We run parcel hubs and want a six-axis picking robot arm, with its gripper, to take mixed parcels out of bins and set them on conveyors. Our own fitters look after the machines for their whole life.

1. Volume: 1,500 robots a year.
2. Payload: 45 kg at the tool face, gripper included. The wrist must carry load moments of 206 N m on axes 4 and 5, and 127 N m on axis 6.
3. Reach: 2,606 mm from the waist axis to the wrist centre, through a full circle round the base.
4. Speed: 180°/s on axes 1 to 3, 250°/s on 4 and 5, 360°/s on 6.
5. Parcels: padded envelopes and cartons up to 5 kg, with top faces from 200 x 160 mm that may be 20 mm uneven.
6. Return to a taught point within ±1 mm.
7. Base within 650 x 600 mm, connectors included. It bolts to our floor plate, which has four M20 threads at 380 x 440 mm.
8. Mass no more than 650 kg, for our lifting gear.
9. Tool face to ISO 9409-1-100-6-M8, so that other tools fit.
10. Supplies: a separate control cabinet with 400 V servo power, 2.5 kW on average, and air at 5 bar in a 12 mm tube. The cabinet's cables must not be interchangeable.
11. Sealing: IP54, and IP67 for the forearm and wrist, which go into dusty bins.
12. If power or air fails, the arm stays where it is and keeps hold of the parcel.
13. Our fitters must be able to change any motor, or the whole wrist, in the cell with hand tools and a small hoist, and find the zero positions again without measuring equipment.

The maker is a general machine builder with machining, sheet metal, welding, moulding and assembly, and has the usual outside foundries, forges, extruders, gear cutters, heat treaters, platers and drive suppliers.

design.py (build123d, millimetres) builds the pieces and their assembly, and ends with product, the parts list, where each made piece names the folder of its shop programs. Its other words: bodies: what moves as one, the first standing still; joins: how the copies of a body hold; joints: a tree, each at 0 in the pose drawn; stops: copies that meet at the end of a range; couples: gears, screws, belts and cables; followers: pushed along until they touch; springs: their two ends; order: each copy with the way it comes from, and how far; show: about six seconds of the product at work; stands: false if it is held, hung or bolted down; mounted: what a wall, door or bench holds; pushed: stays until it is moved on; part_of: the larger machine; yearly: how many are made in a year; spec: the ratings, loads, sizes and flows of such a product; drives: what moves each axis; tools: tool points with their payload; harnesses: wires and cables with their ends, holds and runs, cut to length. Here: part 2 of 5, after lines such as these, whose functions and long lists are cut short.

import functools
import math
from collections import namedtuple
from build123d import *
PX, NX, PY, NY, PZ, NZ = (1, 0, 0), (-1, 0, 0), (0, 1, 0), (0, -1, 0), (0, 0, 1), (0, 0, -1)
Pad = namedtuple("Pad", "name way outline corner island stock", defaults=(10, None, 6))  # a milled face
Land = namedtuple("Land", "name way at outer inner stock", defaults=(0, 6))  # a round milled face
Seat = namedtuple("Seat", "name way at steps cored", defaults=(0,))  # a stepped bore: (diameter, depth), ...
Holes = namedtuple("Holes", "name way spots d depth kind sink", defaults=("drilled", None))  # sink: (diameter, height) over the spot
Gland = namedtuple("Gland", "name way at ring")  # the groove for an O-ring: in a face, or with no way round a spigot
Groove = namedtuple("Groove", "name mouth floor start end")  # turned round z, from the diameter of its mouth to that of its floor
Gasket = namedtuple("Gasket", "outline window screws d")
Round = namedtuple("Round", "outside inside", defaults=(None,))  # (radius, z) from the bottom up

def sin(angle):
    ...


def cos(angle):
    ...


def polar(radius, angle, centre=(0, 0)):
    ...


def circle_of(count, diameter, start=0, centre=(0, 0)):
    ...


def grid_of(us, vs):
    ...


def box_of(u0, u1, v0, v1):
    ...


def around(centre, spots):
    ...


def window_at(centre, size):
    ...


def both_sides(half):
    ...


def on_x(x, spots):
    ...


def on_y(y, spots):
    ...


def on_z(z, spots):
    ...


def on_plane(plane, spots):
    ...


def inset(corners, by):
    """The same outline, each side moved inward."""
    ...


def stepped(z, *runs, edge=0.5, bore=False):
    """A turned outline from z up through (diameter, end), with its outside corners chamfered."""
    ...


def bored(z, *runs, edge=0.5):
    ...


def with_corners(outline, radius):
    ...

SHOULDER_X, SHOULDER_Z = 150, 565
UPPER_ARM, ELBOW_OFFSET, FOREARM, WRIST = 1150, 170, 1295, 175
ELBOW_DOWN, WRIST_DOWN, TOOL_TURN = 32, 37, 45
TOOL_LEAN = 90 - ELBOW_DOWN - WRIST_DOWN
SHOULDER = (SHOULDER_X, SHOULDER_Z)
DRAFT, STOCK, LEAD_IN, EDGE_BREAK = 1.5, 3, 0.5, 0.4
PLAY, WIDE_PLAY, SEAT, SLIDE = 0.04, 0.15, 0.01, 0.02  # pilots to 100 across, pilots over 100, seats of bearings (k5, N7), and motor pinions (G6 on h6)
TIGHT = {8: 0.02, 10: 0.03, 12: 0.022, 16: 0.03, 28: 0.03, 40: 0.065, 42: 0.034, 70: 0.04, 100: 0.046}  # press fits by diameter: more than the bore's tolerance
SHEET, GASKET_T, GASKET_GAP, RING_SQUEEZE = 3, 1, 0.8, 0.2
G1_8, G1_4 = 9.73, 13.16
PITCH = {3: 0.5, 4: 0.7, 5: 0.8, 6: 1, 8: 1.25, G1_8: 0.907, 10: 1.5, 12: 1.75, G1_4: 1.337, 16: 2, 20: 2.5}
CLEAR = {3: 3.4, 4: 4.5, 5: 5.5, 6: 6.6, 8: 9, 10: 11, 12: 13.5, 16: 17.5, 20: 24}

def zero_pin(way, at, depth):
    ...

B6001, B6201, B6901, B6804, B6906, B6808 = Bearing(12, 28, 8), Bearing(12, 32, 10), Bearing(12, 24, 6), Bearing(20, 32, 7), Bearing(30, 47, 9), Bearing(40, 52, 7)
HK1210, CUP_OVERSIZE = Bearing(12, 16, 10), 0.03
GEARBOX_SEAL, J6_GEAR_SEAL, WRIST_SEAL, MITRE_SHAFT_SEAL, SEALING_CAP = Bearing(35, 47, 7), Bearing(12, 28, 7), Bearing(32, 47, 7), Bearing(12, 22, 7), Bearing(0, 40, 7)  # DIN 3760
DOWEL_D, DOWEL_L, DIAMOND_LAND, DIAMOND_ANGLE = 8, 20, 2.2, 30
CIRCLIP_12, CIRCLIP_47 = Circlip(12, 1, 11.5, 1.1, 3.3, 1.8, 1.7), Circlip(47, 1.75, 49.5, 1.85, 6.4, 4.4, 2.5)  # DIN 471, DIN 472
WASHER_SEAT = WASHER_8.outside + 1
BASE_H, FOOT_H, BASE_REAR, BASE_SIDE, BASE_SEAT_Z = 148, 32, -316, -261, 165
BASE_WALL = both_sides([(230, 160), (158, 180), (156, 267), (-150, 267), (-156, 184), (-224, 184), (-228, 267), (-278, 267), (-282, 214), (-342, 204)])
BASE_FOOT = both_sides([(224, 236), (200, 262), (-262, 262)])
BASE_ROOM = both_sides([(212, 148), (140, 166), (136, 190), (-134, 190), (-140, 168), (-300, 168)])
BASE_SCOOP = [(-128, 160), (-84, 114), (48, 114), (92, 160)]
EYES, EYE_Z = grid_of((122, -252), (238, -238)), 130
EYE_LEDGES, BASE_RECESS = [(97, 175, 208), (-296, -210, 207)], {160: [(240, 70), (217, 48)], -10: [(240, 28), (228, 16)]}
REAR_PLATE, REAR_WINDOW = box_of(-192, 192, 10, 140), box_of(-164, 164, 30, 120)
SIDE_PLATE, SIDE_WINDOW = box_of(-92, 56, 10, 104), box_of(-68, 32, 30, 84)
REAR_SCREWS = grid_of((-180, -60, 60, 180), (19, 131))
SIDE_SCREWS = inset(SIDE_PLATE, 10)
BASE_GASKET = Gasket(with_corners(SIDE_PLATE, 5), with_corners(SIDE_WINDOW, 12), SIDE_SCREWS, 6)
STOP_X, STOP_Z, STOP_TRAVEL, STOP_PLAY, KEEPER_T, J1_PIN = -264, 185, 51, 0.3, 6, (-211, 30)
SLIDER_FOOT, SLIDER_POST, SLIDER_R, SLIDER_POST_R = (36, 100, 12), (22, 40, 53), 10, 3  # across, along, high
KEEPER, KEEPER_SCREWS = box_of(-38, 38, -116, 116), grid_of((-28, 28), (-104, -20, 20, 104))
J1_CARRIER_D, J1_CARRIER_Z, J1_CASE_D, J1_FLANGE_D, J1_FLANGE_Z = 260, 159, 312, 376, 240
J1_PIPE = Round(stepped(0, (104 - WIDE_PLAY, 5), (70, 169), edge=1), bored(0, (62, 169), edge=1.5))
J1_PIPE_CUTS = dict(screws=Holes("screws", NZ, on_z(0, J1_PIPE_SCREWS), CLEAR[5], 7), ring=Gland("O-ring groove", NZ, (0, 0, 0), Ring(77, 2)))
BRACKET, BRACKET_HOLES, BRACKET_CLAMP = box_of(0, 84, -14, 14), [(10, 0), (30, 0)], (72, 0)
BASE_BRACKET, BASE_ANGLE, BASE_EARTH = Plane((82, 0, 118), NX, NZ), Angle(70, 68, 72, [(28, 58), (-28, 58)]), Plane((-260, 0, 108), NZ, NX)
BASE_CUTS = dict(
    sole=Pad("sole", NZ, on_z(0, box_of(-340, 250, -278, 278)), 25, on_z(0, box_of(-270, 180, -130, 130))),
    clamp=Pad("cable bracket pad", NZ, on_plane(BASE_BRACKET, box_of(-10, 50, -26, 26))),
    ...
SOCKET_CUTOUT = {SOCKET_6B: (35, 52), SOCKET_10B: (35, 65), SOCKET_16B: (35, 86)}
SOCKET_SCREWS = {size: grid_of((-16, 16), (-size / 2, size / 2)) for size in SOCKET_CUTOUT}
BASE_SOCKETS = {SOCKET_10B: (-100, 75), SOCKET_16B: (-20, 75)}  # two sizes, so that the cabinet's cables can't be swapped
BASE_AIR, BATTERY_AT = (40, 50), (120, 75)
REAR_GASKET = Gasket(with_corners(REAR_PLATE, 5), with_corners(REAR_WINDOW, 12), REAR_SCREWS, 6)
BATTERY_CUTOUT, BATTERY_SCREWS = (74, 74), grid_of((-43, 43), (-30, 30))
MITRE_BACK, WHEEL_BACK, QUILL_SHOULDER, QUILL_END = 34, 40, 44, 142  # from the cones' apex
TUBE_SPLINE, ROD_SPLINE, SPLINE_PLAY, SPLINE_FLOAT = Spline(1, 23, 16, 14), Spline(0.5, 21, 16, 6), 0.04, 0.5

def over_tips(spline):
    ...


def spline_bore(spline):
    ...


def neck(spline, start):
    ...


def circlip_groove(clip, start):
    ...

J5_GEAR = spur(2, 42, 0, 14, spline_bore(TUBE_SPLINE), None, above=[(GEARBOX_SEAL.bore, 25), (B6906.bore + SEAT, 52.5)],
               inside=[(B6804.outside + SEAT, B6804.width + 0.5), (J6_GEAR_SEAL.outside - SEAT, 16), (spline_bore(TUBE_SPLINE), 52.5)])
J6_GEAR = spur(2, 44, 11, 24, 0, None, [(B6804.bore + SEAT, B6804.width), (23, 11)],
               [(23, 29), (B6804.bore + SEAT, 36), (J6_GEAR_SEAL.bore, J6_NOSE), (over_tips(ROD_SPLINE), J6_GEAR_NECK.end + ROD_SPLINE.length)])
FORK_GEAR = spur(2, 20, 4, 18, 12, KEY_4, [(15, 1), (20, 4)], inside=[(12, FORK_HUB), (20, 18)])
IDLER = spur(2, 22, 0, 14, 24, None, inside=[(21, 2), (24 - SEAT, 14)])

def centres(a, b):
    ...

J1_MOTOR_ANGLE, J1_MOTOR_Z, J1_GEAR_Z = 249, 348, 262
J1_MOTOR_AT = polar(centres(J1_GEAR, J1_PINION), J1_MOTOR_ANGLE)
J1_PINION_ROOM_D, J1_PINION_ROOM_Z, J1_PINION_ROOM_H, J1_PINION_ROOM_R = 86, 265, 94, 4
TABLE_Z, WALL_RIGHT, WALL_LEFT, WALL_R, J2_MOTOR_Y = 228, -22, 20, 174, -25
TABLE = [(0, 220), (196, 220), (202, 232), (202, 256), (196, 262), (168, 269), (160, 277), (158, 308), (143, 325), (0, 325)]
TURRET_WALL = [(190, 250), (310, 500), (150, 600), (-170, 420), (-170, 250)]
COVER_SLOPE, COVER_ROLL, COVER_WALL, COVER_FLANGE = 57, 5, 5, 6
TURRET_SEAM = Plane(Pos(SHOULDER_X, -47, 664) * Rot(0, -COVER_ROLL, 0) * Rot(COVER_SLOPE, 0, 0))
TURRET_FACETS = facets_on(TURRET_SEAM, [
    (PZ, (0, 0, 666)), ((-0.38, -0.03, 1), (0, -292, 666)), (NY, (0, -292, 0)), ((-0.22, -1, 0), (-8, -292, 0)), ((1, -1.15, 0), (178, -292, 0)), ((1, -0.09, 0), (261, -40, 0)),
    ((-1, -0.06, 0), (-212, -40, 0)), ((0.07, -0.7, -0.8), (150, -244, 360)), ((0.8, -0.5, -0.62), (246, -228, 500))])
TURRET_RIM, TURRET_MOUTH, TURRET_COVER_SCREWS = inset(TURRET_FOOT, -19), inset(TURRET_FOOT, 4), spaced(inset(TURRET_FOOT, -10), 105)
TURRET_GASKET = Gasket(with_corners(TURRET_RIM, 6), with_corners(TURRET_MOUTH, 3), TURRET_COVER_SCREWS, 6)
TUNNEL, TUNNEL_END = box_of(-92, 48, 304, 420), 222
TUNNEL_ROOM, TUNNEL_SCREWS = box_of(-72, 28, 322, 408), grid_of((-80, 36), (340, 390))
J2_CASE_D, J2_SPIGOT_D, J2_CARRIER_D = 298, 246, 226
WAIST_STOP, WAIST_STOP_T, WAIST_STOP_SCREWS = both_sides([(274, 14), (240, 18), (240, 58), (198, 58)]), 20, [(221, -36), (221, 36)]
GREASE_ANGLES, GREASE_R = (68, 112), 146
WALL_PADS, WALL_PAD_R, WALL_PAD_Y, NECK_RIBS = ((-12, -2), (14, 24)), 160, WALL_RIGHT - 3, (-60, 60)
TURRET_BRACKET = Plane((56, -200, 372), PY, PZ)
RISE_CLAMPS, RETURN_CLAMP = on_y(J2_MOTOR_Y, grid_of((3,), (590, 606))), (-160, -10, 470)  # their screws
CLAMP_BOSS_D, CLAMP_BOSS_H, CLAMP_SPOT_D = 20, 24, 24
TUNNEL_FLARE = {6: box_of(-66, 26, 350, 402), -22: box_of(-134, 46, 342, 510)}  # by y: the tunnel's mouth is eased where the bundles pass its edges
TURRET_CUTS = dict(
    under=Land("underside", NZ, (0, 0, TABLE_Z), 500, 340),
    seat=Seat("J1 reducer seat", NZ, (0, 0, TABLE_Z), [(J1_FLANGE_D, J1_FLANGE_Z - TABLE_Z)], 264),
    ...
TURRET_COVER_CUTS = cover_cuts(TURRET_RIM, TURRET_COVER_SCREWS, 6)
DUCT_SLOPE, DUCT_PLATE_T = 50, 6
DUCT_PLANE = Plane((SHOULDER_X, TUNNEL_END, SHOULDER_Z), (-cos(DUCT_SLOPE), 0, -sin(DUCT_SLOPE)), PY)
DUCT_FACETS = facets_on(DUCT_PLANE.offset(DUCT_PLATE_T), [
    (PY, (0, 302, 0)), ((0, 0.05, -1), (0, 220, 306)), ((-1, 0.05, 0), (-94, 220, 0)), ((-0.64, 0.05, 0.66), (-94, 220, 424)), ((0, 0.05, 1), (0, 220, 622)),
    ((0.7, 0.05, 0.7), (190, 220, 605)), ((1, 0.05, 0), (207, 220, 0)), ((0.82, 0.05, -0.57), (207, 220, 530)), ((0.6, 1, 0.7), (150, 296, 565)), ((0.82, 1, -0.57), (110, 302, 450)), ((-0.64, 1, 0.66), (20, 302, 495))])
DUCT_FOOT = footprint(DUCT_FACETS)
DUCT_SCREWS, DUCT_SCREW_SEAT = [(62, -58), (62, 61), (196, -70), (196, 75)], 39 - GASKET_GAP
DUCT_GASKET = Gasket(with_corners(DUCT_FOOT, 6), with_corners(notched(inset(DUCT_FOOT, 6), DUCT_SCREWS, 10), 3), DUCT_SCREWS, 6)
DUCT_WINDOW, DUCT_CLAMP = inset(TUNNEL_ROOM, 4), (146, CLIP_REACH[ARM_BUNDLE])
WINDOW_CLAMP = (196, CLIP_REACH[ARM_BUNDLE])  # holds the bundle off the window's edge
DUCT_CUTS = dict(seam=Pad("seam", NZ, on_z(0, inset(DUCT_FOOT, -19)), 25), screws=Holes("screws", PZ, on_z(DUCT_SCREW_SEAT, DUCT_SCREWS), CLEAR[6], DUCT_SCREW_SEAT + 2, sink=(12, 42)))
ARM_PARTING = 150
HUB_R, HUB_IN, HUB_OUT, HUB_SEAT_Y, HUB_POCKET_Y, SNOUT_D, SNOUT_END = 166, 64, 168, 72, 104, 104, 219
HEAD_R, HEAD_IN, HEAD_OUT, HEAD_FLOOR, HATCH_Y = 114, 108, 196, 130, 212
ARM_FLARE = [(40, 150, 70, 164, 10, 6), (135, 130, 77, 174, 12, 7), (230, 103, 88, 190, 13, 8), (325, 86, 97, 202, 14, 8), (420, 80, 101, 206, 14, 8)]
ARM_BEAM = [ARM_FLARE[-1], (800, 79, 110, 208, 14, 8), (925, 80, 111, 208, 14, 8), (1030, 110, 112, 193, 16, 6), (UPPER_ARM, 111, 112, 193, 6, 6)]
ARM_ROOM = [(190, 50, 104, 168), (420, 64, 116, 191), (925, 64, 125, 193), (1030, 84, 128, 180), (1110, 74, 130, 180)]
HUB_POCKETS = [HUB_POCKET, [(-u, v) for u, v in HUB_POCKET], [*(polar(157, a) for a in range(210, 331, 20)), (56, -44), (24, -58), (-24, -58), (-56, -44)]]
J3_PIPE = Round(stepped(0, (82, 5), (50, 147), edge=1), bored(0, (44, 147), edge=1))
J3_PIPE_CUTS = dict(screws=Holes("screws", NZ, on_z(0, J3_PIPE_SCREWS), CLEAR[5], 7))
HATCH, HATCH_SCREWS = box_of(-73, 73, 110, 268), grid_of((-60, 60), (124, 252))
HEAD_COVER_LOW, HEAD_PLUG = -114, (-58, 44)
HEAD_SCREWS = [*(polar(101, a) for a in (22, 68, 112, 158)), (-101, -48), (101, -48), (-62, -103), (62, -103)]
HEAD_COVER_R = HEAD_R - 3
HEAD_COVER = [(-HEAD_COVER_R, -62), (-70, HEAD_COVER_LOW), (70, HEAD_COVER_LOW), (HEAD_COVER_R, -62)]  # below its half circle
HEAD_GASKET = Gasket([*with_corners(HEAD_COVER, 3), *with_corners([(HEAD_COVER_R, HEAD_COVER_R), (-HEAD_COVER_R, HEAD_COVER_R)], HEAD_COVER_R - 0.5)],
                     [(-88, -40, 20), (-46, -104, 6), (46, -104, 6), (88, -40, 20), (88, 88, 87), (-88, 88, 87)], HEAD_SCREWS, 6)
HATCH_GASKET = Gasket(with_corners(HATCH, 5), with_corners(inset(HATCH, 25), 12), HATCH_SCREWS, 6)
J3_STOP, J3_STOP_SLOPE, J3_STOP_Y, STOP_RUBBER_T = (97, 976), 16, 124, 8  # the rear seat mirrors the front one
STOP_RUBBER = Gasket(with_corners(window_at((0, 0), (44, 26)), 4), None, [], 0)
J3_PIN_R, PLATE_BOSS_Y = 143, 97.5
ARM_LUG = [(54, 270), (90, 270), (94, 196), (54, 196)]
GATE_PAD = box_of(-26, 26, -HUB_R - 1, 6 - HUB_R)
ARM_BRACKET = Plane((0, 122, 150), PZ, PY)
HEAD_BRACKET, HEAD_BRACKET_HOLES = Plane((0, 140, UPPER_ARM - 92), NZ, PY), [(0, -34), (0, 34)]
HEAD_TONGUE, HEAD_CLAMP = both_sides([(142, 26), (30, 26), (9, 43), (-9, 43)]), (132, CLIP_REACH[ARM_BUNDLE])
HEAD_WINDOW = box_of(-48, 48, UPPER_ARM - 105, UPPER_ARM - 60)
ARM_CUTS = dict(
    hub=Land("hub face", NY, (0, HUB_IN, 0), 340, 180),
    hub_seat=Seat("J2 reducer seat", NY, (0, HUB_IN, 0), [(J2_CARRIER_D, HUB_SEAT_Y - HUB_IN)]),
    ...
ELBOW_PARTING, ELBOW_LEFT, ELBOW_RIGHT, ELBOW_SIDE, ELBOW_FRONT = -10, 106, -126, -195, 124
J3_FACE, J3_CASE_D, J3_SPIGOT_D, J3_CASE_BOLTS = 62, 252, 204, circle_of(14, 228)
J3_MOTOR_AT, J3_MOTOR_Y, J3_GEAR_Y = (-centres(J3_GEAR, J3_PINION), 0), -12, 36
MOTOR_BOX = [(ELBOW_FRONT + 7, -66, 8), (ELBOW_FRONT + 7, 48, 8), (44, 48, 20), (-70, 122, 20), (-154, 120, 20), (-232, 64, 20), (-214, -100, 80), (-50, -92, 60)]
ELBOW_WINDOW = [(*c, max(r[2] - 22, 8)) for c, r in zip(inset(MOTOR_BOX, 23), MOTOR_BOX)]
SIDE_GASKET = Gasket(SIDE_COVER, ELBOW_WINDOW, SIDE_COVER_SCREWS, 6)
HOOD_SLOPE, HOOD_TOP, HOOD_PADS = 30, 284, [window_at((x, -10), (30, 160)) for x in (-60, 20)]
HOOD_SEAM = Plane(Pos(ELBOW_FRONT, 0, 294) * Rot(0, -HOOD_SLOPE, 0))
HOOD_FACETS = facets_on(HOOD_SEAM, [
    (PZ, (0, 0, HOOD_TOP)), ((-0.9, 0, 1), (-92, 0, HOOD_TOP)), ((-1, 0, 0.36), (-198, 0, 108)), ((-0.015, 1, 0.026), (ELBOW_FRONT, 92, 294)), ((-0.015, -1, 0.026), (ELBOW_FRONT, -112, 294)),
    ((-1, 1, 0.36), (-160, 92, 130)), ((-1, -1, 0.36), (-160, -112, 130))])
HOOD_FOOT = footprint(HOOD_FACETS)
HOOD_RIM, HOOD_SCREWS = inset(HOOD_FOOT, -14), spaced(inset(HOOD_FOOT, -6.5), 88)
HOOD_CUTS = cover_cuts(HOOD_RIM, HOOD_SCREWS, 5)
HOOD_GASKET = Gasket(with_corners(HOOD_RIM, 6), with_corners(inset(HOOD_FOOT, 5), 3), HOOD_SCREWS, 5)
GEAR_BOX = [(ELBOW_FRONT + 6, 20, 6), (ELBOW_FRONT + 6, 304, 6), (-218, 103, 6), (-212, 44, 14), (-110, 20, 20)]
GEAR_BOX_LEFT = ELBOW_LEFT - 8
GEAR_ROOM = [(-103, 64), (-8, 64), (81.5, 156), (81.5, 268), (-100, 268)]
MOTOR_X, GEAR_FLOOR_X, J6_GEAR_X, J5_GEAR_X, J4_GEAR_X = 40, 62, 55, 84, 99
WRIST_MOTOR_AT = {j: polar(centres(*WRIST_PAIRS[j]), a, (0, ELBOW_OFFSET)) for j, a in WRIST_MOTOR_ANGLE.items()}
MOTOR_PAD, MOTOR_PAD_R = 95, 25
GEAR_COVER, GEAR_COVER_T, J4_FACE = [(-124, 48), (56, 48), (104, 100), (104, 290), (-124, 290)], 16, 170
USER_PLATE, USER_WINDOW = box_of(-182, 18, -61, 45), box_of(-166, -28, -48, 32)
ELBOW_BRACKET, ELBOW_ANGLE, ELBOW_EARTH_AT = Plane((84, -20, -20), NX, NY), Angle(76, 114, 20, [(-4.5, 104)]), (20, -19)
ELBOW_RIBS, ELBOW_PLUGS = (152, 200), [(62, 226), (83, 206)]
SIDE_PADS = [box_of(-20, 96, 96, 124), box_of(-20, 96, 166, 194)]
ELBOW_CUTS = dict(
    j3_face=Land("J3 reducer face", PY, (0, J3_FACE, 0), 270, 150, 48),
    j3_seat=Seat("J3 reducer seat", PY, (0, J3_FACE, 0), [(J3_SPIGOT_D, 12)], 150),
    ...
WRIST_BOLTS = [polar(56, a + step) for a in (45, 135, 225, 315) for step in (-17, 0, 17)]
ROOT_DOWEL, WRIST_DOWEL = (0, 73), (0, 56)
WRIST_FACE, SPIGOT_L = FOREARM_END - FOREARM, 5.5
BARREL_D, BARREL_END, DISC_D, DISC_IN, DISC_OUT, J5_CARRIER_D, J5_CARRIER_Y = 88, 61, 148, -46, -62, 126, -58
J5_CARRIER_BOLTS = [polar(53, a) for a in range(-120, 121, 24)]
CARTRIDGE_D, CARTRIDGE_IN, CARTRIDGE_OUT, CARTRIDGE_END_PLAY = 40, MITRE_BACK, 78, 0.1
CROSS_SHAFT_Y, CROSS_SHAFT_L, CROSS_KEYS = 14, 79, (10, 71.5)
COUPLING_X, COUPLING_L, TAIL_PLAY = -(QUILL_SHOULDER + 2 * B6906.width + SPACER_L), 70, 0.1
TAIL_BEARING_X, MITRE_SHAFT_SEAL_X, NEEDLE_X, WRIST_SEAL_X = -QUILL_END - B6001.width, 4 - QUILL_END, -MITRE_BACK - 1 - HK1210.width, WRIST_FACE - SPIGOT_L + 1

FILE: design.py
COUPLING = Round(stepped(0, (WRIST_SEAL.bore, COUPLING_L)), bored(0, (B6001.outside - SEAT, COUPLING_X - TAIL_BEARING_X), (25.5, COUPLING_X - TAIL_BEARING_X + 2), (spline_bore(TUBE_SPLINE), COUPLING_L), edge=0.3))
QUILL_GROOVE = circlip_groove(CIRCLIP_47, COUPLING_X - CIRCLIP_47.slot)
MITRE_SHAFT_NECK, MITRE_SHAFT_GROOVE = neck(ROD_SPLINE, TAIL_BEARING_X - 3 - ROD_SPLINE.run_out), circlip_groove(CIRCLIP_12, TAIL_BEARING_X - CIRCLIP_12.slot)
MITRE_SHAFT_X, MITRE_KEY = MITRE_SHAFT_NECK.start - ROD_SPLINE.length, -CROSS_SHAFT_Y - CROSS_KEYS[0]
MITRE_SHAFT = Round(stepped(MITRE_SHAFT_X, (over_tips(ROD_SPLINE), MITRE_SHAFT_NECK.end), (B6001.bore + SEAT, -QUILL_END), (15, 3 - QUILL_END), (HK1210.bore, -CROSS_SHAFT_Y)))
TUBE_D, TUBE_WALL, ROD_D, SHAFT_SOCKET = 25, 4, 12, 20
ROD_PIN_D, ROD_PIN_WALL = 3, 0.6  # spring pins to ISO 8752
TUBE_END_NECK = neck(TUBE_SPLINE, TUBE_SPLINE.length)
TUBE_END_FLOOR, COUPLING_FLOOR = TUBE_END_NECK.end + 4, ROD_SPLINE.length + SPLINE_FLOAT
SPLINED_END = Round(stepped(0, (over_tips(TUBE_SPLINE), TUBE_END_NECK.end), (31, TUBE_END_FLOOR + SHAFT_SOCKET), edge=1),
                    bored(0, (TUBE_D - 2 * TUBE_WALL, TUBE_END_FLOOR), (TUBE_D + 0.1, TUBE_END_FLOOR + SHAFT_SOCKET), edge=0.3))  # fillet-welded to the tube
SHAFT_COUPLING = Round(stepped(0, (16, COUPLING_FLOOR + SHAFT_SOCKET)), bored(0, (spline_bore(ROD_SPLINE), COUPLING_FLOOR), (ROD_D - TIGHT[ROD_D], COUPLING_FLOOR + SHAFT_SOCKET)))
COUPLING_PIN = Holes("pin", PX, [(8, 0, COUPLING_FLOOR + SHAFT_SOCKET / 2)], ROD_PIN_D, 17)
TUBE_START = J5_GEAR_X + J5_GEAR.blank.outside[-1][1] + SPLINE_FLOAT + TUBE_END_FLOOR - TUBE_END_NECK.end
TUBE_END = FOREARM + COUPLING_X - COUPLING_L - SPLINE_FLOAT - TUBE_END_FLOOR + TUBE_END_NECK.end
ROD_START, ROD_END = J6_GEAR_X + J6_GEAR.blank.outside[-1][1] + SPLINE_FLOAT, FOREARM + MITRE_SHAFT_X - SPLINE_FLOAT
STEADY, STEADIES = Round(stepped(-10, (16.4, 10)), bored(-10, (12.1, 10))), (455, 790)  # they keep the inner shaft from whirling
STEADY_PIN = Holes("pin", PX, [(8.2, 0, 0)], ROD_PIN_D, 17.5)
ROD_PINS = Holes("pins", PX, [(ROD_D / 2, 0, x - ROD_START) for x in (*STEADIES, ROD_START + SHAFT_SOCKET / 2, ROD_END - SHAFT_SOCKET / 2)], ROD_PIN_D, ROD_D)
WRIST_CUTS = dict(
    spigot=Land("spigot end", NX, (WRIST_FACE - SPIGOT_L, 0, 0), 90),
    flange=Land("flange and spigot", NX, (WRIST_FACE, 0, 0), 150, 70 - PLAY, 8),
    quill=Seat("quill bearing bore", NX, (WRIST_FACE - SPIGOT_L, 0, 0), [(B6906.outside, -WRIST_FACE + SPIGOT_L - QUILL_SHOULDER), (45, 146)], 40),
    bolts=Holes("forearm", NX, on_x(WRIST_FACE, WRIST_BOLTS), 8, 19.5, "tapped"),
    dowel=Holes("dowel", NX, on_x(WRIST_FACE, [WRIST_DOWEL]), DOWEL_D, 11, "reamed"),
    disc=Land("disc face", NY, (0, DISC_OUT, 0), 160, 60),
    seat=Seat("J5 reducer seat", NY, (0, DISC_OUT, 0), [(J5_CARRIER_D, J5_CARRIER_Y - DISC_OUT)], 66),
    end=Land("barrel end", PY, (0, BARREL_END, 0), 96),
    cartridge=Seat("cartridge seat", PY, (0, BARREL_END, 0), [(CARTRIDGE_D, BARREL_END - CARTRIDGE_IN), (38, 34)]),
    carrier=Holes("J5 reducer", PY, on_y(DISC_IN - 1, J5_CARRIER_BOLTS), CLEAR[8], 13, sink=(WASHER_SEAT, 8)))

# ---------------------------------------------------------------- fork: from the wrist centre, x along J6
RING_R, RING_OUT, RING_IN, FORK_BASE, J6_FACE, FORK_HALF, CHEEK_IN, CHEEK_OUT, GEAR_FLOOR_Y = 92, -92, -71, 92, 109, 70, 63, 104, 80
J5_SPIGOT_D, J5_CASE_BOLTS, J5_CASE_END, CAP_SCREWS = 142, circle_of(12, 160, 15), -130, circle_of(8, 137, 22.5)
IDLER_X = centres(FORK_GEAR, IDLER)
SECOND_X = 2 * IDLER_X
CHEEK = both_sides([(118, 28), (98, 47), (-22, 49), (-48, 20)])
GEAR_POCKET = both_sides([(SECOND_X + 25, 25), (-31, 30)])
CHEEK_SCREWS = [*grid_of((-24,), (-32, 32)), *grid_of((36,), (-39, 39)), *grid_of((98,), (-34, 34))]
FORK_GASKET = Gasket(with_corners(CHEEK, 12), with_corners(inset(GEAR_POCKET, 1), 19), CHEEK_SCREWS, 6)
FORK_CLIP_TURN = -14
FORK_RIDGES = {-34: both_sides([(FORK_BASE + 2, 66), (60, 20)]), 16: both_sides([(FORK_BASE + 1, 69), (53, 16)])}  # by the y at which each step ends
J6_CASE_BOLTS = [*grid_of((-50, 50), (-49, 49)), *grid_of((-34, 34), (-61, 61))]
J6_OUTPUT_D, J6_OUTPUT_END, J6_OUTPUT_BOLTS = 96, 159, circle_of(6, 79, 15)
FORK_CUTS = dict(
    ring=Land("J5 reducer face", NY, (0, RING_OUT, 0), 270, 120),
    ring_seat=Seat("J5 reducer bore", NY, (0, RING_OUT, 0), [(J5_SPIGOT_D, 23)], 130),
    case=Holes("J5 reducer", NY, on_y(RING_OUT, J5_CASE_BOLTS), 6, 14, "tapped"),
    cheek=Pad("gear cover face", PY, on_y(CHEEK_OUT, box_of(-65, 135, -86, 86)), 16),
    pocket=Pad("gear pocket", PY, on_y(GEAR_FLOOR_Y, GEAR_POCKET), 20, stock=CHEEK_OUT - GEAR_FLOOR_Y),
    bearing=Seat("J5 bearing seat", PY, (0, GEAR_FLOOR_Y, 0), [(B6808.outside - SEAT, GEAR_FLOOR_Y - CHEEK_IN + 2)]),  # the bearing floats between its seal and two retainers: the J5 reducer locates the fork
    retainers=Holes("bearing retainers", PY, on_y(GEAR_FLOOR_Y, grid_of((IDLER_X / 2,), (-21.5, 21.5))), 4, 9, "tapped"),
    cartridge=Seat("cartridge seat", PY, (SECOND_X, GEAR_FLOOR_Y, 0), [(CARTRIDGE_D, GEAR_FLOOR_Y - CARTRIDGE_IN), (38, GEAR_FLOOR_Y - 6)]),
    idler=Holes("idler pin", PY, [(IDLER_X, GEAR_FLOOR_Y, 0)], 10, GEAR_FLOOR_Y - CHEEK_IN + 2, "reamed"),
    cover=Holes("gear cover", PY, on_y(CHEEK_OUT, CHEEK_SCREWS), 6, 12, "tapped"),
    face=Pad("J6 reducer face", PX, on_x(J6_FACE, box_of(-110, CHEEK_IN, -90, 90))),
    seat=Seat("J6 reducer seat", PX, (J6_FACE, 0, 0), [(56, 4), (42, 45)]),
    j6_case=Holes("J6 reducer", PX, on_x(J6_FACE, J6_CASE_BOLTS), 6, 24, "tapped"))
# The wrist is one grease bath: in at the barrel, through both cartridges and the gear pocket, and out at the J6 mitres.
WRIST_INLET = Holes("grease inlet", NZ, [(0, 8, -BARREL_D / 2)], G1_8, 11, "tapped")
FORK_OUTLET = Holes("grease outlet", NZ, [((FORK_BASE + J6_FACE) / 2, 0, -FORK_HALF)], G1_8, 11, "tapped")
FORK_WAY = Holes("grease way", NZ, FORK_OUTLET.spots, 6, 52)
J5_ZERO, FORK_ZEROS = zero_pin(PZ, (0, DISC_OUT + 8, DISC_D / 2), 8), dict(J5=zero_pin(PZ, (0, RING_IN - 8, RING_R), 10), J6=zero_pin(PZ, ((FORK_BASE + J6_FACE) / 2, 0, FORK_HALF), 10))
IDLER_GROOVE = circlip_groove(CIRCLIP_12, 33)
IDLER_PIN = Round(stepped(0, (10 + TIGHT[10], 17), (15, 21), (12 + SEAT, 41), edge=0.3))  # the cover keeps it from backing out
J5_CAP = Round([(73.5, 0), (74, 0.5), (74, 4.5), (73.5, 5), (63, 5), (61, 11), (50, 16)], [(58, 0), (56, 7), (47, 12)])
J5_CAP_CUTS = dict(screws=Holes("screws", PZ, on_z(5, CAP_SCREWS), CLEAR[4], 6), centre=Holes("centre dimple", PZ, [(0, 0, J5_CAP.outside[-1][1])], 4, 1))
# The tool face has the outside, the pilot and the bolt circle of ISO 9409-1-100-6-M8.
FLANGE_D, FLANGE_T, TOOL_BOLTS, TOOL_DOWEL = 125, 18, circle_of(6, 100), polar(50, 90)
TOOL_FLANGE = Round(stepped(0, (FLANGE_D, FLANGE_T), edge=1), bored(0, (J6_OUTPUT_D, 2), (SEALING_CAP.outside, FLANGE_T - 6), (63, FLANGE_T)))
FLANGE_ZERO = zero_pin((*polar(1, -TOOL_TURN), 0), (*polar(FLANGE_D / 2, -TOOL_TURN), 6), 8)
FLANGE_CUTS = dict(
    bolts=Holes("J6 reducer", PZ, on_z(9, J6_OUTPUT_BOLTS), CLEAR[8], 9, sink=(14, 10)),
    tool=Holes("tool", PZ, on_z(FLANGE_T, TOOL_BOLTS), 8, 12, "tapped"),
    dowel=Holes("tool dowel", PZ, on_z(FLANGE_T, [TOOL_DOWEL]), DOWEL_D, 10.5, "reamed"))

# ---------------------------------------------------------------- gripper: plumb, from the middle of the tool plate's underside
PLATE_T = 10
TOOL_PLATE = Round(stepped(0, (120, PLATE_T), (63 - PLAY, PLATE_T + 5)))
COLUMN_W, COLUMN_L, COLUMN_SCREWS = 70, 98, grid_of((-15, 15), (-15, 15))
COLUMN_TOP = Plane(Rot(0, -TOOL_LEAN, 0))
BLOCK_L, BLOCK_W, BLOCK_H, BLOCK_R = 120, 152, 80, 15
STEMS, STEM_STROKE, STEM_OUT, BLOCK_SCREWS = grid_of((45, -45), (61, -61)), 25, 76, grid_of((-24, 24), (-24, 24))
GUIDE_D, GUIDE_PITCH, GUIDE_OUT, GUIDE_NUT = 16, 1, 3.5, (19, 2.5)  # each compensator is threaded M16 x 1 and clamped between two nuts
STEM_TOP = BLOCK_H + GUIDE_OUT + 5
PLATE_CUTS = dict(
    column=Holes("column", PZ, on_z(6, COLUMN_SCREWS), CLEAR[8], 8, sink=(14, 10)),
    tool=Holes("tool flange", PZ, on_z(PLATE_T, [TOOL_BOLTS[k] for k in (1, 2, 4, 5)]), CLEAR[8], 12),
    dowel=Holes("tool dowel", PZ, on_z(PLATE_T, [(TOOL_DOWEL[0], -TOOL_DOWEL[1])]), DOWEL_D, 12, "reamed"))
FILTER_Z, PORT_Z, PORT_X, PORT_Y = -76, -38, 18, 25
COLUMN_CUTS = dict(
    foot=Pad("foot", NZ, on_z(-COLUMN_L, box_of(-50, 50, -50, 50)), 25, stock=2),
    block=Holes("guide block", NZ, on_z(-COLUMN_L, BLOCK_SCREWS), 8, 18, "tapped"),
    top=Pad("slanted top", tuple(COLUMN_TOP.z_dir), on_plane(COLUMN_TOP, box_of(-55, 55, -50, 50)), 25, stock=2),
    plate=Holes("tool plate", tuple(COLUMN_TOP.z_dir), on_plane(COLUMN_TOP, COLUMN_SCREWS), 8, 17, "tapped"),
    galleries=Holes("vacuum galleries", NZ, on_z(-COLUMN_L, grid_of((PORT_X, -PORT_X), (0,))), 6, COLUMN_L + PORT_Z + 4),
    plugs=Holes("gallery plugs", NZ, on_z(-COLUMN_L, grid_of((PORT_X, -PORT_X), (0,))), G1_8, 12, "tapped"),
    inlet=Holes("vacuum inlet", NX, [(-COLUMN_W / 2, 0, FILTER_Z)], 5, 58),
    filter=Holes("filter port G1/4", NX, [(-COLUMN_W / 2, 0, FILTER_Z)], G1_4, 9, "tapped"),
    **{f"ports_{side}": Holes("tube ports", (0, side, 0), on_y(side * PORT_Y, grid_of((PORT_X, -PORT_X), (PORT_Z,))), 5, 7, "tapped", (16, 11)) for side in (1, -1)},
    **{f"ways_{side}": Holes("cross ways", (0, side, 0), on_y(side * COLUMN_W / 2, grid_of((PORT_X, -PORT_X), (PORT_Z,))), 4.2, 34) for side in (1, -1)})
BLOCK_CUTS = dict(
    pocket=Pad("lightening pocket", NZ, on_z(BLOCK_H - 15, box_of(-44, 44, -44, 44)), 12, stock=BLOCK_H - 15),
    screws=Holes("column", NZ, on_z(BLOCK_H - 15, BLOCK_SCREWS), CLEAR[8], 17),
    stems=Holes("stem guides", NZ, on_z(0, STEMS), GUIDE_D + 0.5, BLOCK_H + 2))
SPRING_D, SPRING_WIRE, SPRING_L, SPRING_FREE, SPRING_COILS = 13, 1, 48, 62, 14
SPRING_SEAT = -GUIDE_OUT - SPRING_L
CUP_D, CUP_H, FILTER_L, FILTER_INLET, FILTER_TURN = 50, 21, 160, 8, 35
ENVELOPE, ENVELOPE_EDGE, ENVELOPE_TURN = (275, 230, 40), 18, 62


# ================================================================ ways of building
def rounded(corners, radius=0):
    """A sketch of an outline; a corner may have a radius of its own as its third size."""
    with BuildSketch() as outline:
        Polygon(*(c[:2] for c in corners), align=None)
        for c in corners:
            if r := c[2] if len(c) > 2 else radius:
                fillet(outline.vertices().sort_by_distance((c[0], c[1], 0))[0], r)
    return outline.sketch


def prism(way, spots, length, radius=0, taper=DRAFT, edge=0):
    """An outline in space drawn out along way, with draft, and its far edge rounded. radius: one for all corners, or one each."""
    plane = Plane(spots[0], z_dir=way)
    radii = radius if isinstance(radius, list) else [radius] * len(spots)
    outline = rounded([(*tuple(plane.to_local_coords(Vector(s)))[:2], r) for s, r in zip(spots, radii)])
    with BuildPart() as part:
        with BuildSketch(plane):
            add(outline)
        extrude(amount=length, taper=taper)
        if edge:
            fillet(part.faces().sort_by(Axis((0, 0, 0), way))[-1].edges(), edge)
    return part.part


def spun(profile, at=(0, 0, 0), way=PZ):
    """A profile of (radius, height) turned about way."""
    with BuildPart() as part:
        with BuildSketch(Plane(Plane(at, z_dir=way).location * Plane.XZ.location)):
            add(rounded(profile))
        revolve(axis=Axis(at, way))
    return part.part


def boss(way, at, d, length, taper=DRAFT, edge=0):
    return spun([(0, 0), (d / 2, 0), (d / 2 - length * sin(taper), length, edge), (0, length)], at, way)


def rod(way, at, d, length):
    return boss(way, at, d, length, 0)


def turned(shape, *grooves):
    inside = shape.inside or [(0, shape.outside[0][1]), (0, shape.outside[-1][1])]
    with BuildPart() as part:
        add(spun([*shape.outside, *reversed(inside)]))
        for groove in grooves:
            add(chips(groove), mode=Mode.SUBTRACT)
    return part.part


def roofed(shape, *ends, pull=PZ):
    """Ends (way, how far out) that are to be machined, cut off with draft both ways from the parting."""
    with BuildPart() as part:
        add(shape)
        for (way, out), side in grid_of(ends, (1, -1)):
            split(bisect_by=Plane(Vector(way) * out, z_dir=Vector(way) + Vector(pull) * side * sin(1.1)), keep=Keep.BOTTOM)
    return part.part


def faceted(facets, wall=0, radius=6, below=STOCK):
    """A cover's body over its seam: flat faces with rounded edges; with wall, the room inside it."""
    with BuildPart() as part:
        Box(1400, 1400, 500, align=(Align.CENTER, Align.CENTER, Align.MIN))
        Box(1400, 1400, 2 * (below + radius))
        for way, at in facets:
            split(bisect_by=Plane(at - way * (wall + radius), z_dir=way), keep=Keep.BOTTOM)
        offset(amount=radius)
        split(bisect_by=Plane.XY.offset(-below))
    return part.part


def chips(cut):
    """What a machined feature takes away."""
    if isinstance(cut, Pad):
        taken = prism(cut.way, cut.outline, cut.stock, cut.corner, 0)
        return [taken - prism(cut.way, cut.island, cut.stock, 0, 0) if cut.island else taken]
    if isinstance(cut, Land):
        return [spun(box_of(cut.inner / 2, cut.outer / 2, 0, cut.stock), cut.at, cut.way)]
    if isinstance(cut, Gland):
        r, cord = cut.ring.bore / 2, cut.ring.cord
        return [spun(box_of(r, r + cord + 1, (RING_SQUEEZE - 1) * cord, 0), cut.at, cut.way) if cut.way else spun(box_of(r, r + cord, -(cord + 1) / 2, (cord + 1) / 2), cut.at)]
    if isinstance(cut, Groove):
        return [spun(box_of(*sorted((cut.floor / 2, cut.mouth / 2 + math.copysign(1, cut.mouth - cut.floor))), cut.start, cut.end))]
    if isinstance(cut, Seat):
        mouth = cut.steps[0][0] / 2
        profile, top = [(0, 6), (mouth + LEAD_IN, 6), (mouth + LEAD_IN, 0)], LEAD_IN
        for d, depth in cut.steps:
            profile, top = [*profile, (d / 2, -top), (d / 2, -depth)], depth
        return [spun([*profile, (0, -top)], cut.at, cut.way)]
    r = cut.d / 2
    profile = [(0, cut.sink[1]), (cut.sink[0] / 2, cut.sink[1]), (cut.sink[0] / 2, 0), (r, 0)] if cut.sink else [(0, 0), (r, 0)]
    profile.append((r, -cut.depth))
    if cut.kind == "tapped":
        profile += [(r - PITCH[cut.d] / 2, -cut.depth), (r - PITCH[cut.d] / 2, -cut.depth - 2 * PITCH[cut.d])]
    hole = spun([*profile, (0, profile[-1][1])], way=cut.way)
    return [Pos(spot) * hole for spot in cut.spots]


def machined(blank, cuts):
    with BuildPart() as part:
        add(blank)
        for kind in (Pad, Land, Seat, Gland, Holes):
            if taken := [chip for cut in cuts.values() if isinstance(cut, kind) for chip in chips(cut)]:
                add(taken, clean=kind is not Holes, mode=Mode.SUBTRACT)
    return part.part


def plate(outline, holes, thickness=SHEET, radius=5, windows=()):
    """A flat plate; holes: (diameter, spots), ..."""
    with BuildPart() as part:
        with BuildSketch():
            add(rounded(outline, radius))
            for d, spots in holes:
                with Locations(*spots):
                    Circle(d / 2, mode=Mode.SUBTRACT)
            for window in windows:
                add(rounded(window, 3), mode=Mode.SUBTRACT)
        extrude(amount=thickness)
    return part.part


def gasket(shape):
    return plate(shape.outline, [(shape.d + 0.3, shape.screws)], GASKET_T, windows=[shape.window])


# ================================================================ base
@functools.cache
def base_body():
    with BuildPart() as part:
        add(prism(PZ, on_z(-STOCK, BASE_WALL), BASE_H + STOCK, 12, edge=5))
        for side in (1, -1):
            add(prism((0, -side, 0), on_y(side * 280, BASE_SCOOP), 72, 12, 4, 6), mode=Mode.SUBTRACT)
        split(bisect_by=Plane((BASE_REAR - 5.5, 0, 0), z_dir=(cos(1.2), 0, -sin(1.2))))
        add(prism(PZ, on_z(-STOCK, BASE_FOOT), FOOT_H + STOCK, 10, edge=3))
        add(prism(PZ, on_z(BASE_H - 8, box_of(-308, -190, -176, 176)), 48, 24, 18, 5))
        add(boss(PZ, (0, 0, BASE_H - 8), 330, BASE_SEAT_Z - BASE_H + 8 + STOCK, 5))
        deck = part.faces().filter_by(Plane.XY).filter_by_position(Axis.Z, BASE_H - 1, BASE_H + 1)[0]
        fillet([edge for wire in deck.inner_wires() for edge in wire.edges()], 3)
        add(prism(PZ, on_z(BASE_H - 8, box_of(STOP_X - 46, J1_PIN[0] + 15, -125, 125)), STOP_Z + STOCK - BASE_H + 8, 10, 4))
        for (x0, x1, y), side in grid_of(EYE_LEDGES, (1, -1)):
            add(prism(NZ, on_z(BASE_H + 4, box_of(x0, x1, *sorted((side * y, side * 290)))), BASE_H + 2 - EYE_Z, 10, 8), mode=Mode.SUBTRACT)
        add(between(*(on_z(z, both_sides(half)) for z, half in BASE_RECESS.items())), mode=Mode.SUBTRACT)
    return part.part


@functools.cache
def base_room():
    with BuildPart() as room:
        add(prism(PZ, on_z(-STOCK, BASE_ROOM), 130, 14, edge=6))
        add(prism(NZ, on_plane(BASE_BRACKET.offset(-12), box_of(-2, 42, -18, 18)), 12 + STOCK, 8), mode=Mode.SUBTRACT)
        add(prism(PX, on_plane(BASE_EARTH.offset(2), box_of(-22, 8, -16, 16)), 28, 4, 0), mode=Mode.SUBTRACT)
        add(rod(PZ, (0, 0, 110), 72, 100))
        add(prism(NX, on_x(-280, REAR_WINDOW), 60, 12, 0))
        add(prism(NY, on_y(-175, SIDE_WINDOW), 110, 12, 0))
        add(prism(PY, on_y(170, box_of(-110, 90, 20, 90)), 72, 12, edge=6))
    return room.part


def make_base():
    return machined(base_body() - base_room(), BASE_CUTS)


def make_connector_plate():
    tapped = [s for size, at in BASE_SOCKETS.items() for s in around(at, SOCKET_SCREWS[size])] + around(BATTERY_AT, BATTERY_SCREWS)
    windows = [*(window_at(at, SOCKET_CUTOUT[size]) for size, at in BASE_SOCKETS.items()), window_at(BATTERY_AT, BATTERY_CUTOUT)]
    return plate(REAR_PLATE, [(CLEAR[6], REAR_SCREWS), (4, tapped), (G1_4, [BASE_AIR])], 4, windows=windows)


def make_connector_gasket():
    return gasket(REAR_GASKET)


def make_base_side_plate():
    return plate(SIDE_PLATE, [(CLEAR[6], SIDE_SCREWS)], 4)


def make_base_gasket():
    return gasket(BASE_GASKET)


def make_stop_slider():
    with BuildPart() as part:
        for (across, along, high), corner in ((SLIDER_FOOT, SLIDER_R), (SLIDER_POST, SLIDER_POST_R)):
            with BuildSketch():
                RectangleRounded(across, along, corner)
            extrude(amount=high)
    return part.part


def make_stop_keeper():
    return plate(KEEPER, [(CLEAR[6], KEEPER_SCREWS)], KEEPER_T, windows=[window_at((0, 0), (SLIDER_POST[0] + 2, SLIDER_POST[1] + 2 * STOP_TRAVEL + 4))])


def make_cable_bracket():
    return plate(BRACKET, [(CLEAR[6], BRACKET_HOLES), (6, [BRACKET_CLAMP])])


def bent_bracket(size):
    with BuildPart() as part:
        with BuildSketch(Plane.XZ):
            add(rounded([(0, 0), (size.foot, 0, 2 * SHEET), (size.foot, size.leg), (size.foot - SHEET, size.leg), (size.foot - SHEET, SHEET, SHEET), (0, SHEET)]))
        extrude(amount=size.width / 2, both=True)
        with Locations(*on_z(SHEET, BRACKET_HOLES)):
            Hole(CLEAR[6] / 2)
        add(chips(Holes("clamps", PX, on_x(size.foot, size.screws), 6, SHEET)), mode=Mode.SUBTRACT)
    return part.part


def make_base_bracket():
    return bent_bracket(BASE_ANGLE)


def make_waist_pipe():
    return machined(turned(J1_PIPE), J1_PIPE_CUTS)

# ================================================================ turret
def toward_wall(outline, lift, y):
    """An outline of the cover's seam, and the same carried back with draft to the turret's wall."""
    eye = Vector(20, -4000, 520)
    near = [Vector(s) for s in on_plane(TURRET_SEAM, outline)]
    raised = [p + (eye - p) * (lift / (eye - p).dot(TURRET_SEAM.z_dir)) for p in near]
    return raised, [eye + (p - eye) * ((y - eye.Y) / (p.Y - eye.Y)) for p in near]


def between(*outlines):
    with BuildPart() as part:
        loft([Face(Wire.make_polygon(outline)) for outline in outlines], ruled=True)
    return part.part


@functools.cache
def turret_body():
    rim, back = toward_wall(TURRET_RIM, STOCK, 0)
    with BuildPart() as part:
        add(roofed(spun(TABLE), (PZ, 322), (NZ, 5.5 - TABLE_Z), pull=PY))
        for way, thick in ((PY, WALL_LEFT), (NY, -WALL_RIGHT)):
            add(boss(way, (SHOULDER_X, 0, SHOULDER_Z), 2 * WALL_R, thick, 2, 4))
            add(prism(way, on_y(0, TURRET_WALL), thick - 2, 8, 2, 4))
            add(prism(way, on_y(0, box_of(150, 242, TABLE_Z - 4, 259)), 60, 3))
        add(boss(PY, (SHOULDER_X, 0, SHOULDER_Z), J2_CASE_D + 4, WALL_LEFT + STOCK))
        add(between(rim, back))
        add(prism(PY, [tuple(p) for p in back], 12, 0, 20))
        add(prism(PY, on_y(0, inset(TUNNEL, -4)), TUNNEL_END + STOCK, 16, 1))
        add(prism(NY, on_y(-60, box_of(J1_MOTOR_AT[0] - 56, J1_MOTOR_AT[0] + 56, 246, 346)), 143, 24, edge=16))  # bulge over the J1 pinion
        add(prism(NY, on_y(0, [(-120, 300), (136, 300), (142, 356), (-120, 346)]), 146, 10))
        add(prism(PY, on_y(0, [(120, 256), (196, 256), (210, 296), (188, 358), (120, 330)]), 80, 6, 2, 3))  # front buffer boss
        add(prism(PY, on_y(0, [(-108, 587), (-44, 587), (-50, 552), (-76, 510), (-102, 552)]), 78, 7, 1, 3))  # rear buffer bracket
        add(prism(PY, on_y(0, box_of(J1_PIN[0] - 11, -190, TABLE_Z - 3, TABLE_Z + 16)), J1_PIN[1] + 12, 2))  # ear for the J1 zero pin
        add(prism(PY, on_y(0, box_of(190, 232, 276, 290)), 74, 3))  # ledge under the front buffer
        for low, high in WALL_PADS:
            add(prism(NY, on_y(WALL_PAD_Y + 8, [polar(r, a, SHOULDER) for r, a in box_of(WALL_PAD_R - 11, WALL_PAD_R + 12, low - 4, high + 4)]), 8, 5, 8))
        for x in NECK_RIBS:
            add(between(on_y(122, box_of(x - 8, x + 8, 250, 320)), on_y(183, box_of(x - 4, x + 4, 254, 265))))
    return part.part


@functools.cache
def turret_room():
    with BuildPart() as room:
        add(between(*toward_wall(TURRET_MOUTH, 2 * STOCK, -6)))
        add(prism(PY, on_y(J2_MOTOR_Y - STOCK, box_of(64, 236, 479, 649)), 30, 10, 0), mode=Mode.SUBTRACT)
        add(rod(PY, (SHOULDER_X, WALL_RIGHT + 2, SHOULDER_Z), 320, 20), mode=Mode.SUBTRACT)
        for x, y, z in (*RISE_CLAMPS, RETURN_CLAMP):
            add(boss(NY, (x, y - STOCK + CLAMP_BOSS_H, z), CLAMP_BOSS_D, CLAMP_BOSS_H), mode=Mode.SUBTRACT)
        for top, back in ((STOCK, -63), (-2, -56)):
            add(prism(NZ, on_z(J1_MOTOR_Z + top, box_of(-140, 33, -226, back)), 50, 10, 0), mode=Mode.SUBTRACT)
        add(prism(NZ, on_plane(TURRET_BRACKET.offset(STOCK), box_of(-4, 44, -34, 16)), 40, 8, 0), mode=Mode.SUBTRACT)
        add(prism(PY, on_y(-44, TUNNEL_ROOM), TUNNEL_END + 56, 14, 0))
        add(between(*(on_y(y, outline) for y, outline in TUNNEL_FLARE.items())))
        add(prism(PZ, on_z(324, [(-44, 40), (30, 40), (44, 8), (76, 4), (110, -46), (-44, -46)]), 82, 8, 0))
        add(prism(PZ, on_z(596, box_of(-153, -66, -90, -53)), 52, 15, 0))  # the cutter's way down to the J1 motor pad
        add(rod(PZ, (0, 0, 290), 64, 50))
        add(prism(PZ, on_z(252, box_of(90, 160, -6, 58)), 58, 10, 0, 5))
        add(boss(NZ, (*J1_MOTOR_AT, J1_PINION_ROOM_Z + J1_PINION_ROOM_H), J1_PINION_ROOM_D, J1_PINION_ROOM_H, 0, J1_PINION_ROOM_R))
        add(rod(PY, (SHOULDER_X, -40, SHOULDER_Z), 100, 80))
        for a in GREASE_ANGLES:  # galleries from the grease ports to the J2 reducer
            add(prism(PY, on_y(-9, [polar(w, a + 90, polar(r, a, SHOULDER)) for r, w in box_of(40, GREASE_R + 7, -7, 7)]), 15, 5, 0))
        add(spun([(0, 215), (183, 215), (182, J1_FLANGE_Z - STOCK), (137, J1_FLANGE_Z - STOCK), (136, 258, 3), (122, 258), (121, 304, 3), (0, 304)]))
    return room.part


def make_turret():
    return machined(turret_body() - turret_room(), TURRET_CUTS)


def cover_body(facets, rim):
    with BuildPart() as part:
        add(faceted(facets))
        add(prism(PZ, on_z(-STOCK, rim), COVER_FLANGE + STOCK + 1.6, 6, 2))
        fillet(part.faces().filter_by(Plane.XY).sort_by(Axis.Z)[-1].inner_wires()[0].edges(), 2)
    return part.part


def cover_room(facets):
    return faceted(facets, COVER_WALL, 3, 2 * STOCK)


def make_turret_cover():
    return machined(cover_body(TURRET_FACETS, TURRET_RIM) - cover_room(TURRET_FACETS), TURRET_COVER_CUTS)


def make_turret_gasket():
    return gasket(TURRET_GASKET)


def make_duct_gasket():
    return gasket(DUCT_GASKET)


def make_waist_stop():
    return plate(WAIST_STOP, [(CLEAR[12], WAIST_STOP_SCREWS)], WAIST_STOP_T, 10)


def make_duct_plate():
    flat = lambda spots: [tuple(DUCT_PLANE.to_local_coords(Vector(s)))[:2] for s in on_y(TUNNEL_END, spots)]
    return plate(DUCT_FOOT, [(CLEAR[8], flat(TUNNEL_SCREWS)), (6, [*DUCT_SCREWS, DUCT_CLAMP, WINDOW_CLAMP]), (84, [(0, 0)])], DUCT_PLATE_T, 6, [flat(DUCT_WINDOW)])


def duct_casting():
    with BuildPart() as room:
        add(cover_room(DUCT_FACETS))
        for u, v in DUCT_SCREWS:
            add(prism(NZ, on_z(90, box_of(u - 13, u + 13, *sorted((v - math.copysign(13, v), v + math.copysign(40, v))))), 100, 12), mode=Mode.SUBTRACT)
    return faceted(DUCT_FACETS) - room.part


def make_duct_cover():
    return machined(duct_casting(), DUCT_CUTS)


# ================================================================ upper arm
def arm_section(z, half, inner, outer, inner_bevel, outer_bevel):
    side = lambda y: half - abs(y - ARM_PARTING) * sin(DRAFT)
    right = [(side(inner) - inner_bevel, inner, 6), (side(inner + inner_bevel), inner + inner_bevel, 6), (half, ARM_PARTING, 0), (side(outer - outer_bevel), outer - outer_bevel, 6), (side(outer) - outer_bevel, outer, 6)]
    return Pos(0, 0, z) * rounded([*right, *((-x, y, r) for x, y, r in reversed(right))])


def arm_disc(z, radius, inner, outer, edge):
    lean = sin(DRAFT)
    return spun([(0, inner), (radius - (ARM_PARTING - inner) * lean, inner), (radius, ARM_PARTING), (radius - (outer - ARM_PARTING) * lean, outer, edge), (0, outer)], (0, 0, z), PY)


@functools.cache
def arm_body():
    with BuildPart() as part:
        loft([arm_section(*row) for row in ARM_FLARE])
        loft([arm_section(*row) for row in ARM_BEAM], ruled=True)
        add(arm_disc(0, HUB_R, HUB_IN - STOCK, HUB_OUT, 8))
        add(arm_disc(UPPER_ARM, HEAD_R, HEAD_IN - STOCK, HEAD_OUT + STOCK, 0))
        add(prism(PY, on_y(ARM_PARTING, box_of(-112, 112, UPPER_ARM + HEAD_COVER_LOW - 2, UPPER_ARM)), HEAD_OUT + STOCK - ARM_PARTING, 5, 1))
        add(boss(PY, (0, HUB_IN - 2 * STOCK, 0), J2_CARRIER_D - 2 * STOCK, HUB_SEAT_Y - HUB_IN + STOCK, 5), mode=Mode.SUBTRACT)
        add(prism(PY, on_y(ARM_PARTING, inset(GATE_PAD, -2)), 14, 3, 2))
        add(prism(PY, on_y(ARM_PARTING, [(-46, 0), (46, 0), (54, 80), (77, 106), (77, 273), (-77, 273), (-77, 106), (-54, 80)]), HATCH_Y - 5 - ARM_PARTING, 7, edge=3))  # cable channel
        add(prism(PY, on_y(190, inset(HATCH, -1)), HATCH_Y + STOCK - 190, 6))
        add(boss(PY, (0, ARM_PARTING, 0), SNOUT_D, SNOUT_END + STOCK - ARM_PARTING))
        add(between(on_y(112, [(51, 276), (92.5, 276), (100, 168), (51, 168)]), on_y(27, ARM_LUG)))  # J2 stop lug
        low, high = (polar(along, 90 - J3_STOP_SLOPE, J3_STOP) for along in (-62, 56))
        for side in (1, -1):  # seats of the J3 stop pads
            add(prism(NY, on_y(ARM_PARTING, [(side * x, z) for x, z in ((60, low[1]), low, high, (60, high[1]))]), ARM_PARTING - HEAD_IN - 1))
        add(prism(NY, on_y(110, box_of(-40, 44, 372, 470)), 110 - PLATE_BOSS_Y, 6, 10))  # plate boss
    return part.part


@functools.cache
def arm_room():
    with BuildPart() as room:
        loft([Pos(0, 0, z) * rounded(box_of(-half, half, inner, outer), 12) for z, half, inner, outer in ARM_ROOM], ruled=True)
        add(prism(PY, on_y(100, [(-34, -10), (34, -10), (40, 90), (56, 120), (56, 256), (-56, 256), (-56, 120), (-40, 90)]), 96, 10, 0))
        add(rod(PY, (0, 94, 0), 82, 130))
        add(prism(PY, on_y(102, [(-40, 102), (40, 102), (116, 116), (84, 236), (-84, 236), (-116, 116)]), 54, 12, 0))
        for pocket in HUB_POCKETS:
            add(prism(NY, on_y(HUB_OUT + 12, pocket), HUB_OUT + 12 - HUB_POCKET_Y, 12, 0, 4))
        add(prism(PY, on_y(190, inset(HATCH, 25)), 45, 12, 0))
        add(rod(PY, (0, HEAD_FLOOR + STOCK, UPPER_ARM), 176, 80))
        add(prism(PY, on_y(HEAD_FLOOR + STOCK, HEAD_WINDOW), 80, 6, 0))
        for u, v in HEAD_BRACKET_HOLES:
            add(prism(NY, on_plane(HEAD_BRACKET.offset(STOCK), box_of(u - 9, u + 10, v - 10, v + 10)), 30, 8, 0), mode=Mode.SUBTRACT)
        add(prism(NY, on_plane(ARM_BRACKET.offset(STOCK), box_of(-2, 44, -34, 16)), 30, 8, 0), mode=Mode.SUBTRACT)
    return room.part


def make_upper_arm():
    return split(machined(arm_body() - arm_room(), ARM_CUTS), Plane.XY.offset(GATE_PAD[0][1]))


def make_arm_hatch():
    return plate(HATCH, [(CLEAR[6], HATCH_SCREWS)])


def make_hatch_gasket():
    return gasket(HATCH_GASKET)


def make_head_gasket():
    return gasket(HEAD_GASKET)


def make_stop_pad():
    return plate(STOP_RUBBER.outline, [], STOP_RUBBER_T)


def make_head_bracket():
    return plate(HEAD_TONGUE, [(CLEAR[6], HEAD_BRACKET_HOLES), (6, [HEAD_CLAMP])])


def make_arm_head_cover():
    r = HEAD_COVER_R
    with BuildPart() as part:
        with BuildSketch():
            with BuildLine():
                Polyline((-r, 0), *HEAD_COVER, (r, 0))
                ThreePointArc((r, 0), (0, r), (-r, 0))
            make_face()
            with Locations(*HEAD_SCREWS):
                Circle(CLEAR[6] / 2, mode=Mode.SUBTRACT)
            with Locations(HEAD_PLUG):
                Circle(9, mode=Mode.SUBTRACT)
        extrude(amount=SHEET)
    return part.part


def make_elbow_pipe():
    return machined(turned(J3_PIPE), J3_PIPE_CUTS)


# ================================================================ elbow
@functools.cache
def elbow_body():
    radii = lambda outline: [c[2] + 4 for c in outline]
    with BuildPart() as gearbox:
        for way, wide in ((PY, GEAR_BOX_LEFT - ELBOW_PARTING), (NY, ELBOW_PARTING - ELBOW_RIGHT - 8)):
            add(prism(way, on_y(ELBOW_PARTING, GEAR_BOX), wide, radii(GEAR_BOX), edge=5))
        split(bisect_by=Plane((-184, 84, 0), z_dir=(-0.8, 1, 0)), keep=Keep.BOTTOM)
    with BuildPart() as part:
        add(gearbox.part)
        add(prism(tuple(-HOOD_SEAM.z_dir), on_plane(HOOD_SEAM.offset(2), HOOD_RIM), 17, 6, 0))
        add(prism(NX, on_x(ELBOW_FRONT + 2, GEAR_COVER), 28, 12, 0, 4))
        for way, wide, edge in ((PY, 32, 7), (NY, ELBOW_PARTING - ELBOW_SIDE + STOCK, 0)):
            add(prism(way, on_y(ELBOW_PARTING, MOTOR_BOX), wide, radii(MOTOR_BOX), edge=edge))
        add(boss(PY, (0, 12, 0), 268, J3_FACE + STOCK - 12))
        add(boss(PY, (J3_MOTOR_AT[0] - 14, 0, 0), 96, 46, 8, 10))  # bulge over the J3 pinion
        for a in ELBOW_RIBS:
            add(between(*(on_y(y, [polar(w, a + 90, polar(r, a)) for r, w in box_of(110, end, -half, half)]) for y, end, half in ((18, 196, 6), (54, 128, 4)))))
        for pad in SIDE_PADS:
            add(prism(NY, on_y(ELBOW_RIGHT + 12, pad), 17, 8, 8))
        add(prism(NY, on_y(ELBOW_RIGHT + 10, [(-96, 100), (-30, 70), (-30, 176), (-76, 156)]), 8, 20, 50))  # bulge beside the J4 motor
        add(prism(PY, on_y(12, box_of(-14, 14, -J3_PIN_R - 12, -120)), J3_FACE - 14, 8))  # ear for the J3 zero pin
        add(boss(NY, (0, 125, 0), 262, 125 - J3_FACE - STOCK, 2), mode=Mode.SUBTRACT)
    return part.part


@functools.cache
def elbow_block():
    """The gear case, where it stands up into the hood."""
    return prism(PZ, on_z(200, box_of(MOTOR_X - 2, 92, -104, 85)), 74, 4, 0, 3)


@functools.cache
def elbow_room():
    mouth = on_plane(HOOD_SEAM, inset(HOOD_FOOT, 6))
    with BuildPart() as upper:
        add(prism(PZ, [(min(x, MOTOR_X + STOCK), y, 56) for x, y, _ in mouth], 250, 0, 0))
        add(spun([(0, -9), (90, -9), (90, 20), (142, 30), (142, 120), (0, 120)], way=PY), mode=Mode.SUBTRACT)
        for at in WRIST_MOTOR_AT.values():
            add(prism(PX, on_x(MOTOR_X - 2, window_at(at, (MOTOR_PAD - 2,) * 2)), 8, MOTOR_PAD_R - 1, 0), mode=Mode.SUBTRACT)
    with BuildPart() as room:
        add(prism(NY, on_y(-9, inset(MOTOR_BOX, 12)), 172, [c[2] - 4 for c in MOTOR_BOX], 1))
        split(bisect_by=Plane.YZ.offset(ELBOW_FRONT - 16), keep=Keep.BOTTOM)
        add(prism(NY, on_y(-170, ELBOW_WINDOW), 40, [c[2] for c in ELBOW_WINDOW], 0))
        add(prism(PX, on_x(90, USER_WINDOW), 50, 10, 0))
        add(upper.part)
        add(prism(PY, on_y(J3_MOTOR_Y - STOCK, box_of(-162, -38, -58, 58)), 8, 6, 0), mode=Mode.SUBTRACT)
        add(prism(PY, on_plane(ELBOW_BRACKET.offset(STOCK), box_of(-2, 42, -26, 13)), 48, 8, 0), mode=Mode.SUBTRACT)
        add([rod(PY, (x, J3_MOTOR_Y + 2, z), 18, 22) for x, _, z in ELBOW_CUTS["j3_motor"].spots], mode=Mode.SUBTRACT)
        add([rod(PX, (x - 14, y, z), 30, 26) for x, y, z in ELBOW_CUTS["access"].spots], mode=Mode.SUBTRACT)
        add(spun([(0, -20), (22, -20), (22, 8), (81, 8, 3), (82, 36), (91, 37), (92, 80), (0, 80)], way=PY))
    return room.part


def gear_room():
    with BuildPart() as room:
        add(prism(PX, on_x(GEAR_FLOOR_X, GEAR_ROOM), 80, 8, 0))
        add(rod(PX, (GEAR_FLOOR_X, 0, ELBOW_OFFSET), 44, 2), mode=Mode.SUBTRACT)
    return room.part


def make_elbow_housing():
    with BuildPart() as part:
        add(machined(elbow_body() + elbow_block() - elbow_room() - gear_room(), ELBOW_CUTS))
        for at in WRIST_MOTOR_AT.values():
            add(prism(NX, on_x(MOTOR_X, window_at(at, (MOTOR_PAD,) * 2)), 5, MOTOR_PAD_R, 0), mode=Mode.SUBTRACT)
    return part.part


def hood_body():
    with BuildPart() as part:
        add(cover_body(HOOD_FACETS, HOOD_RIM))
        with Locations(HOOD_SEAM.location.inverse()):
            add([prism(PZ, on_z(HOOD_TOP - 1, pad), 4, 8, 35) for pad in HOOD_PADS])
    return part.part


def make_elbow_hood():
    return machined(hood_body() - cover_room(HOOD_FACETS), HOOD_CUTS)


def make_hood_gasket():
    return gasket(HOOD_GASKET)


def make_side_gasket():
    return gasket(SIDE_GASKET)
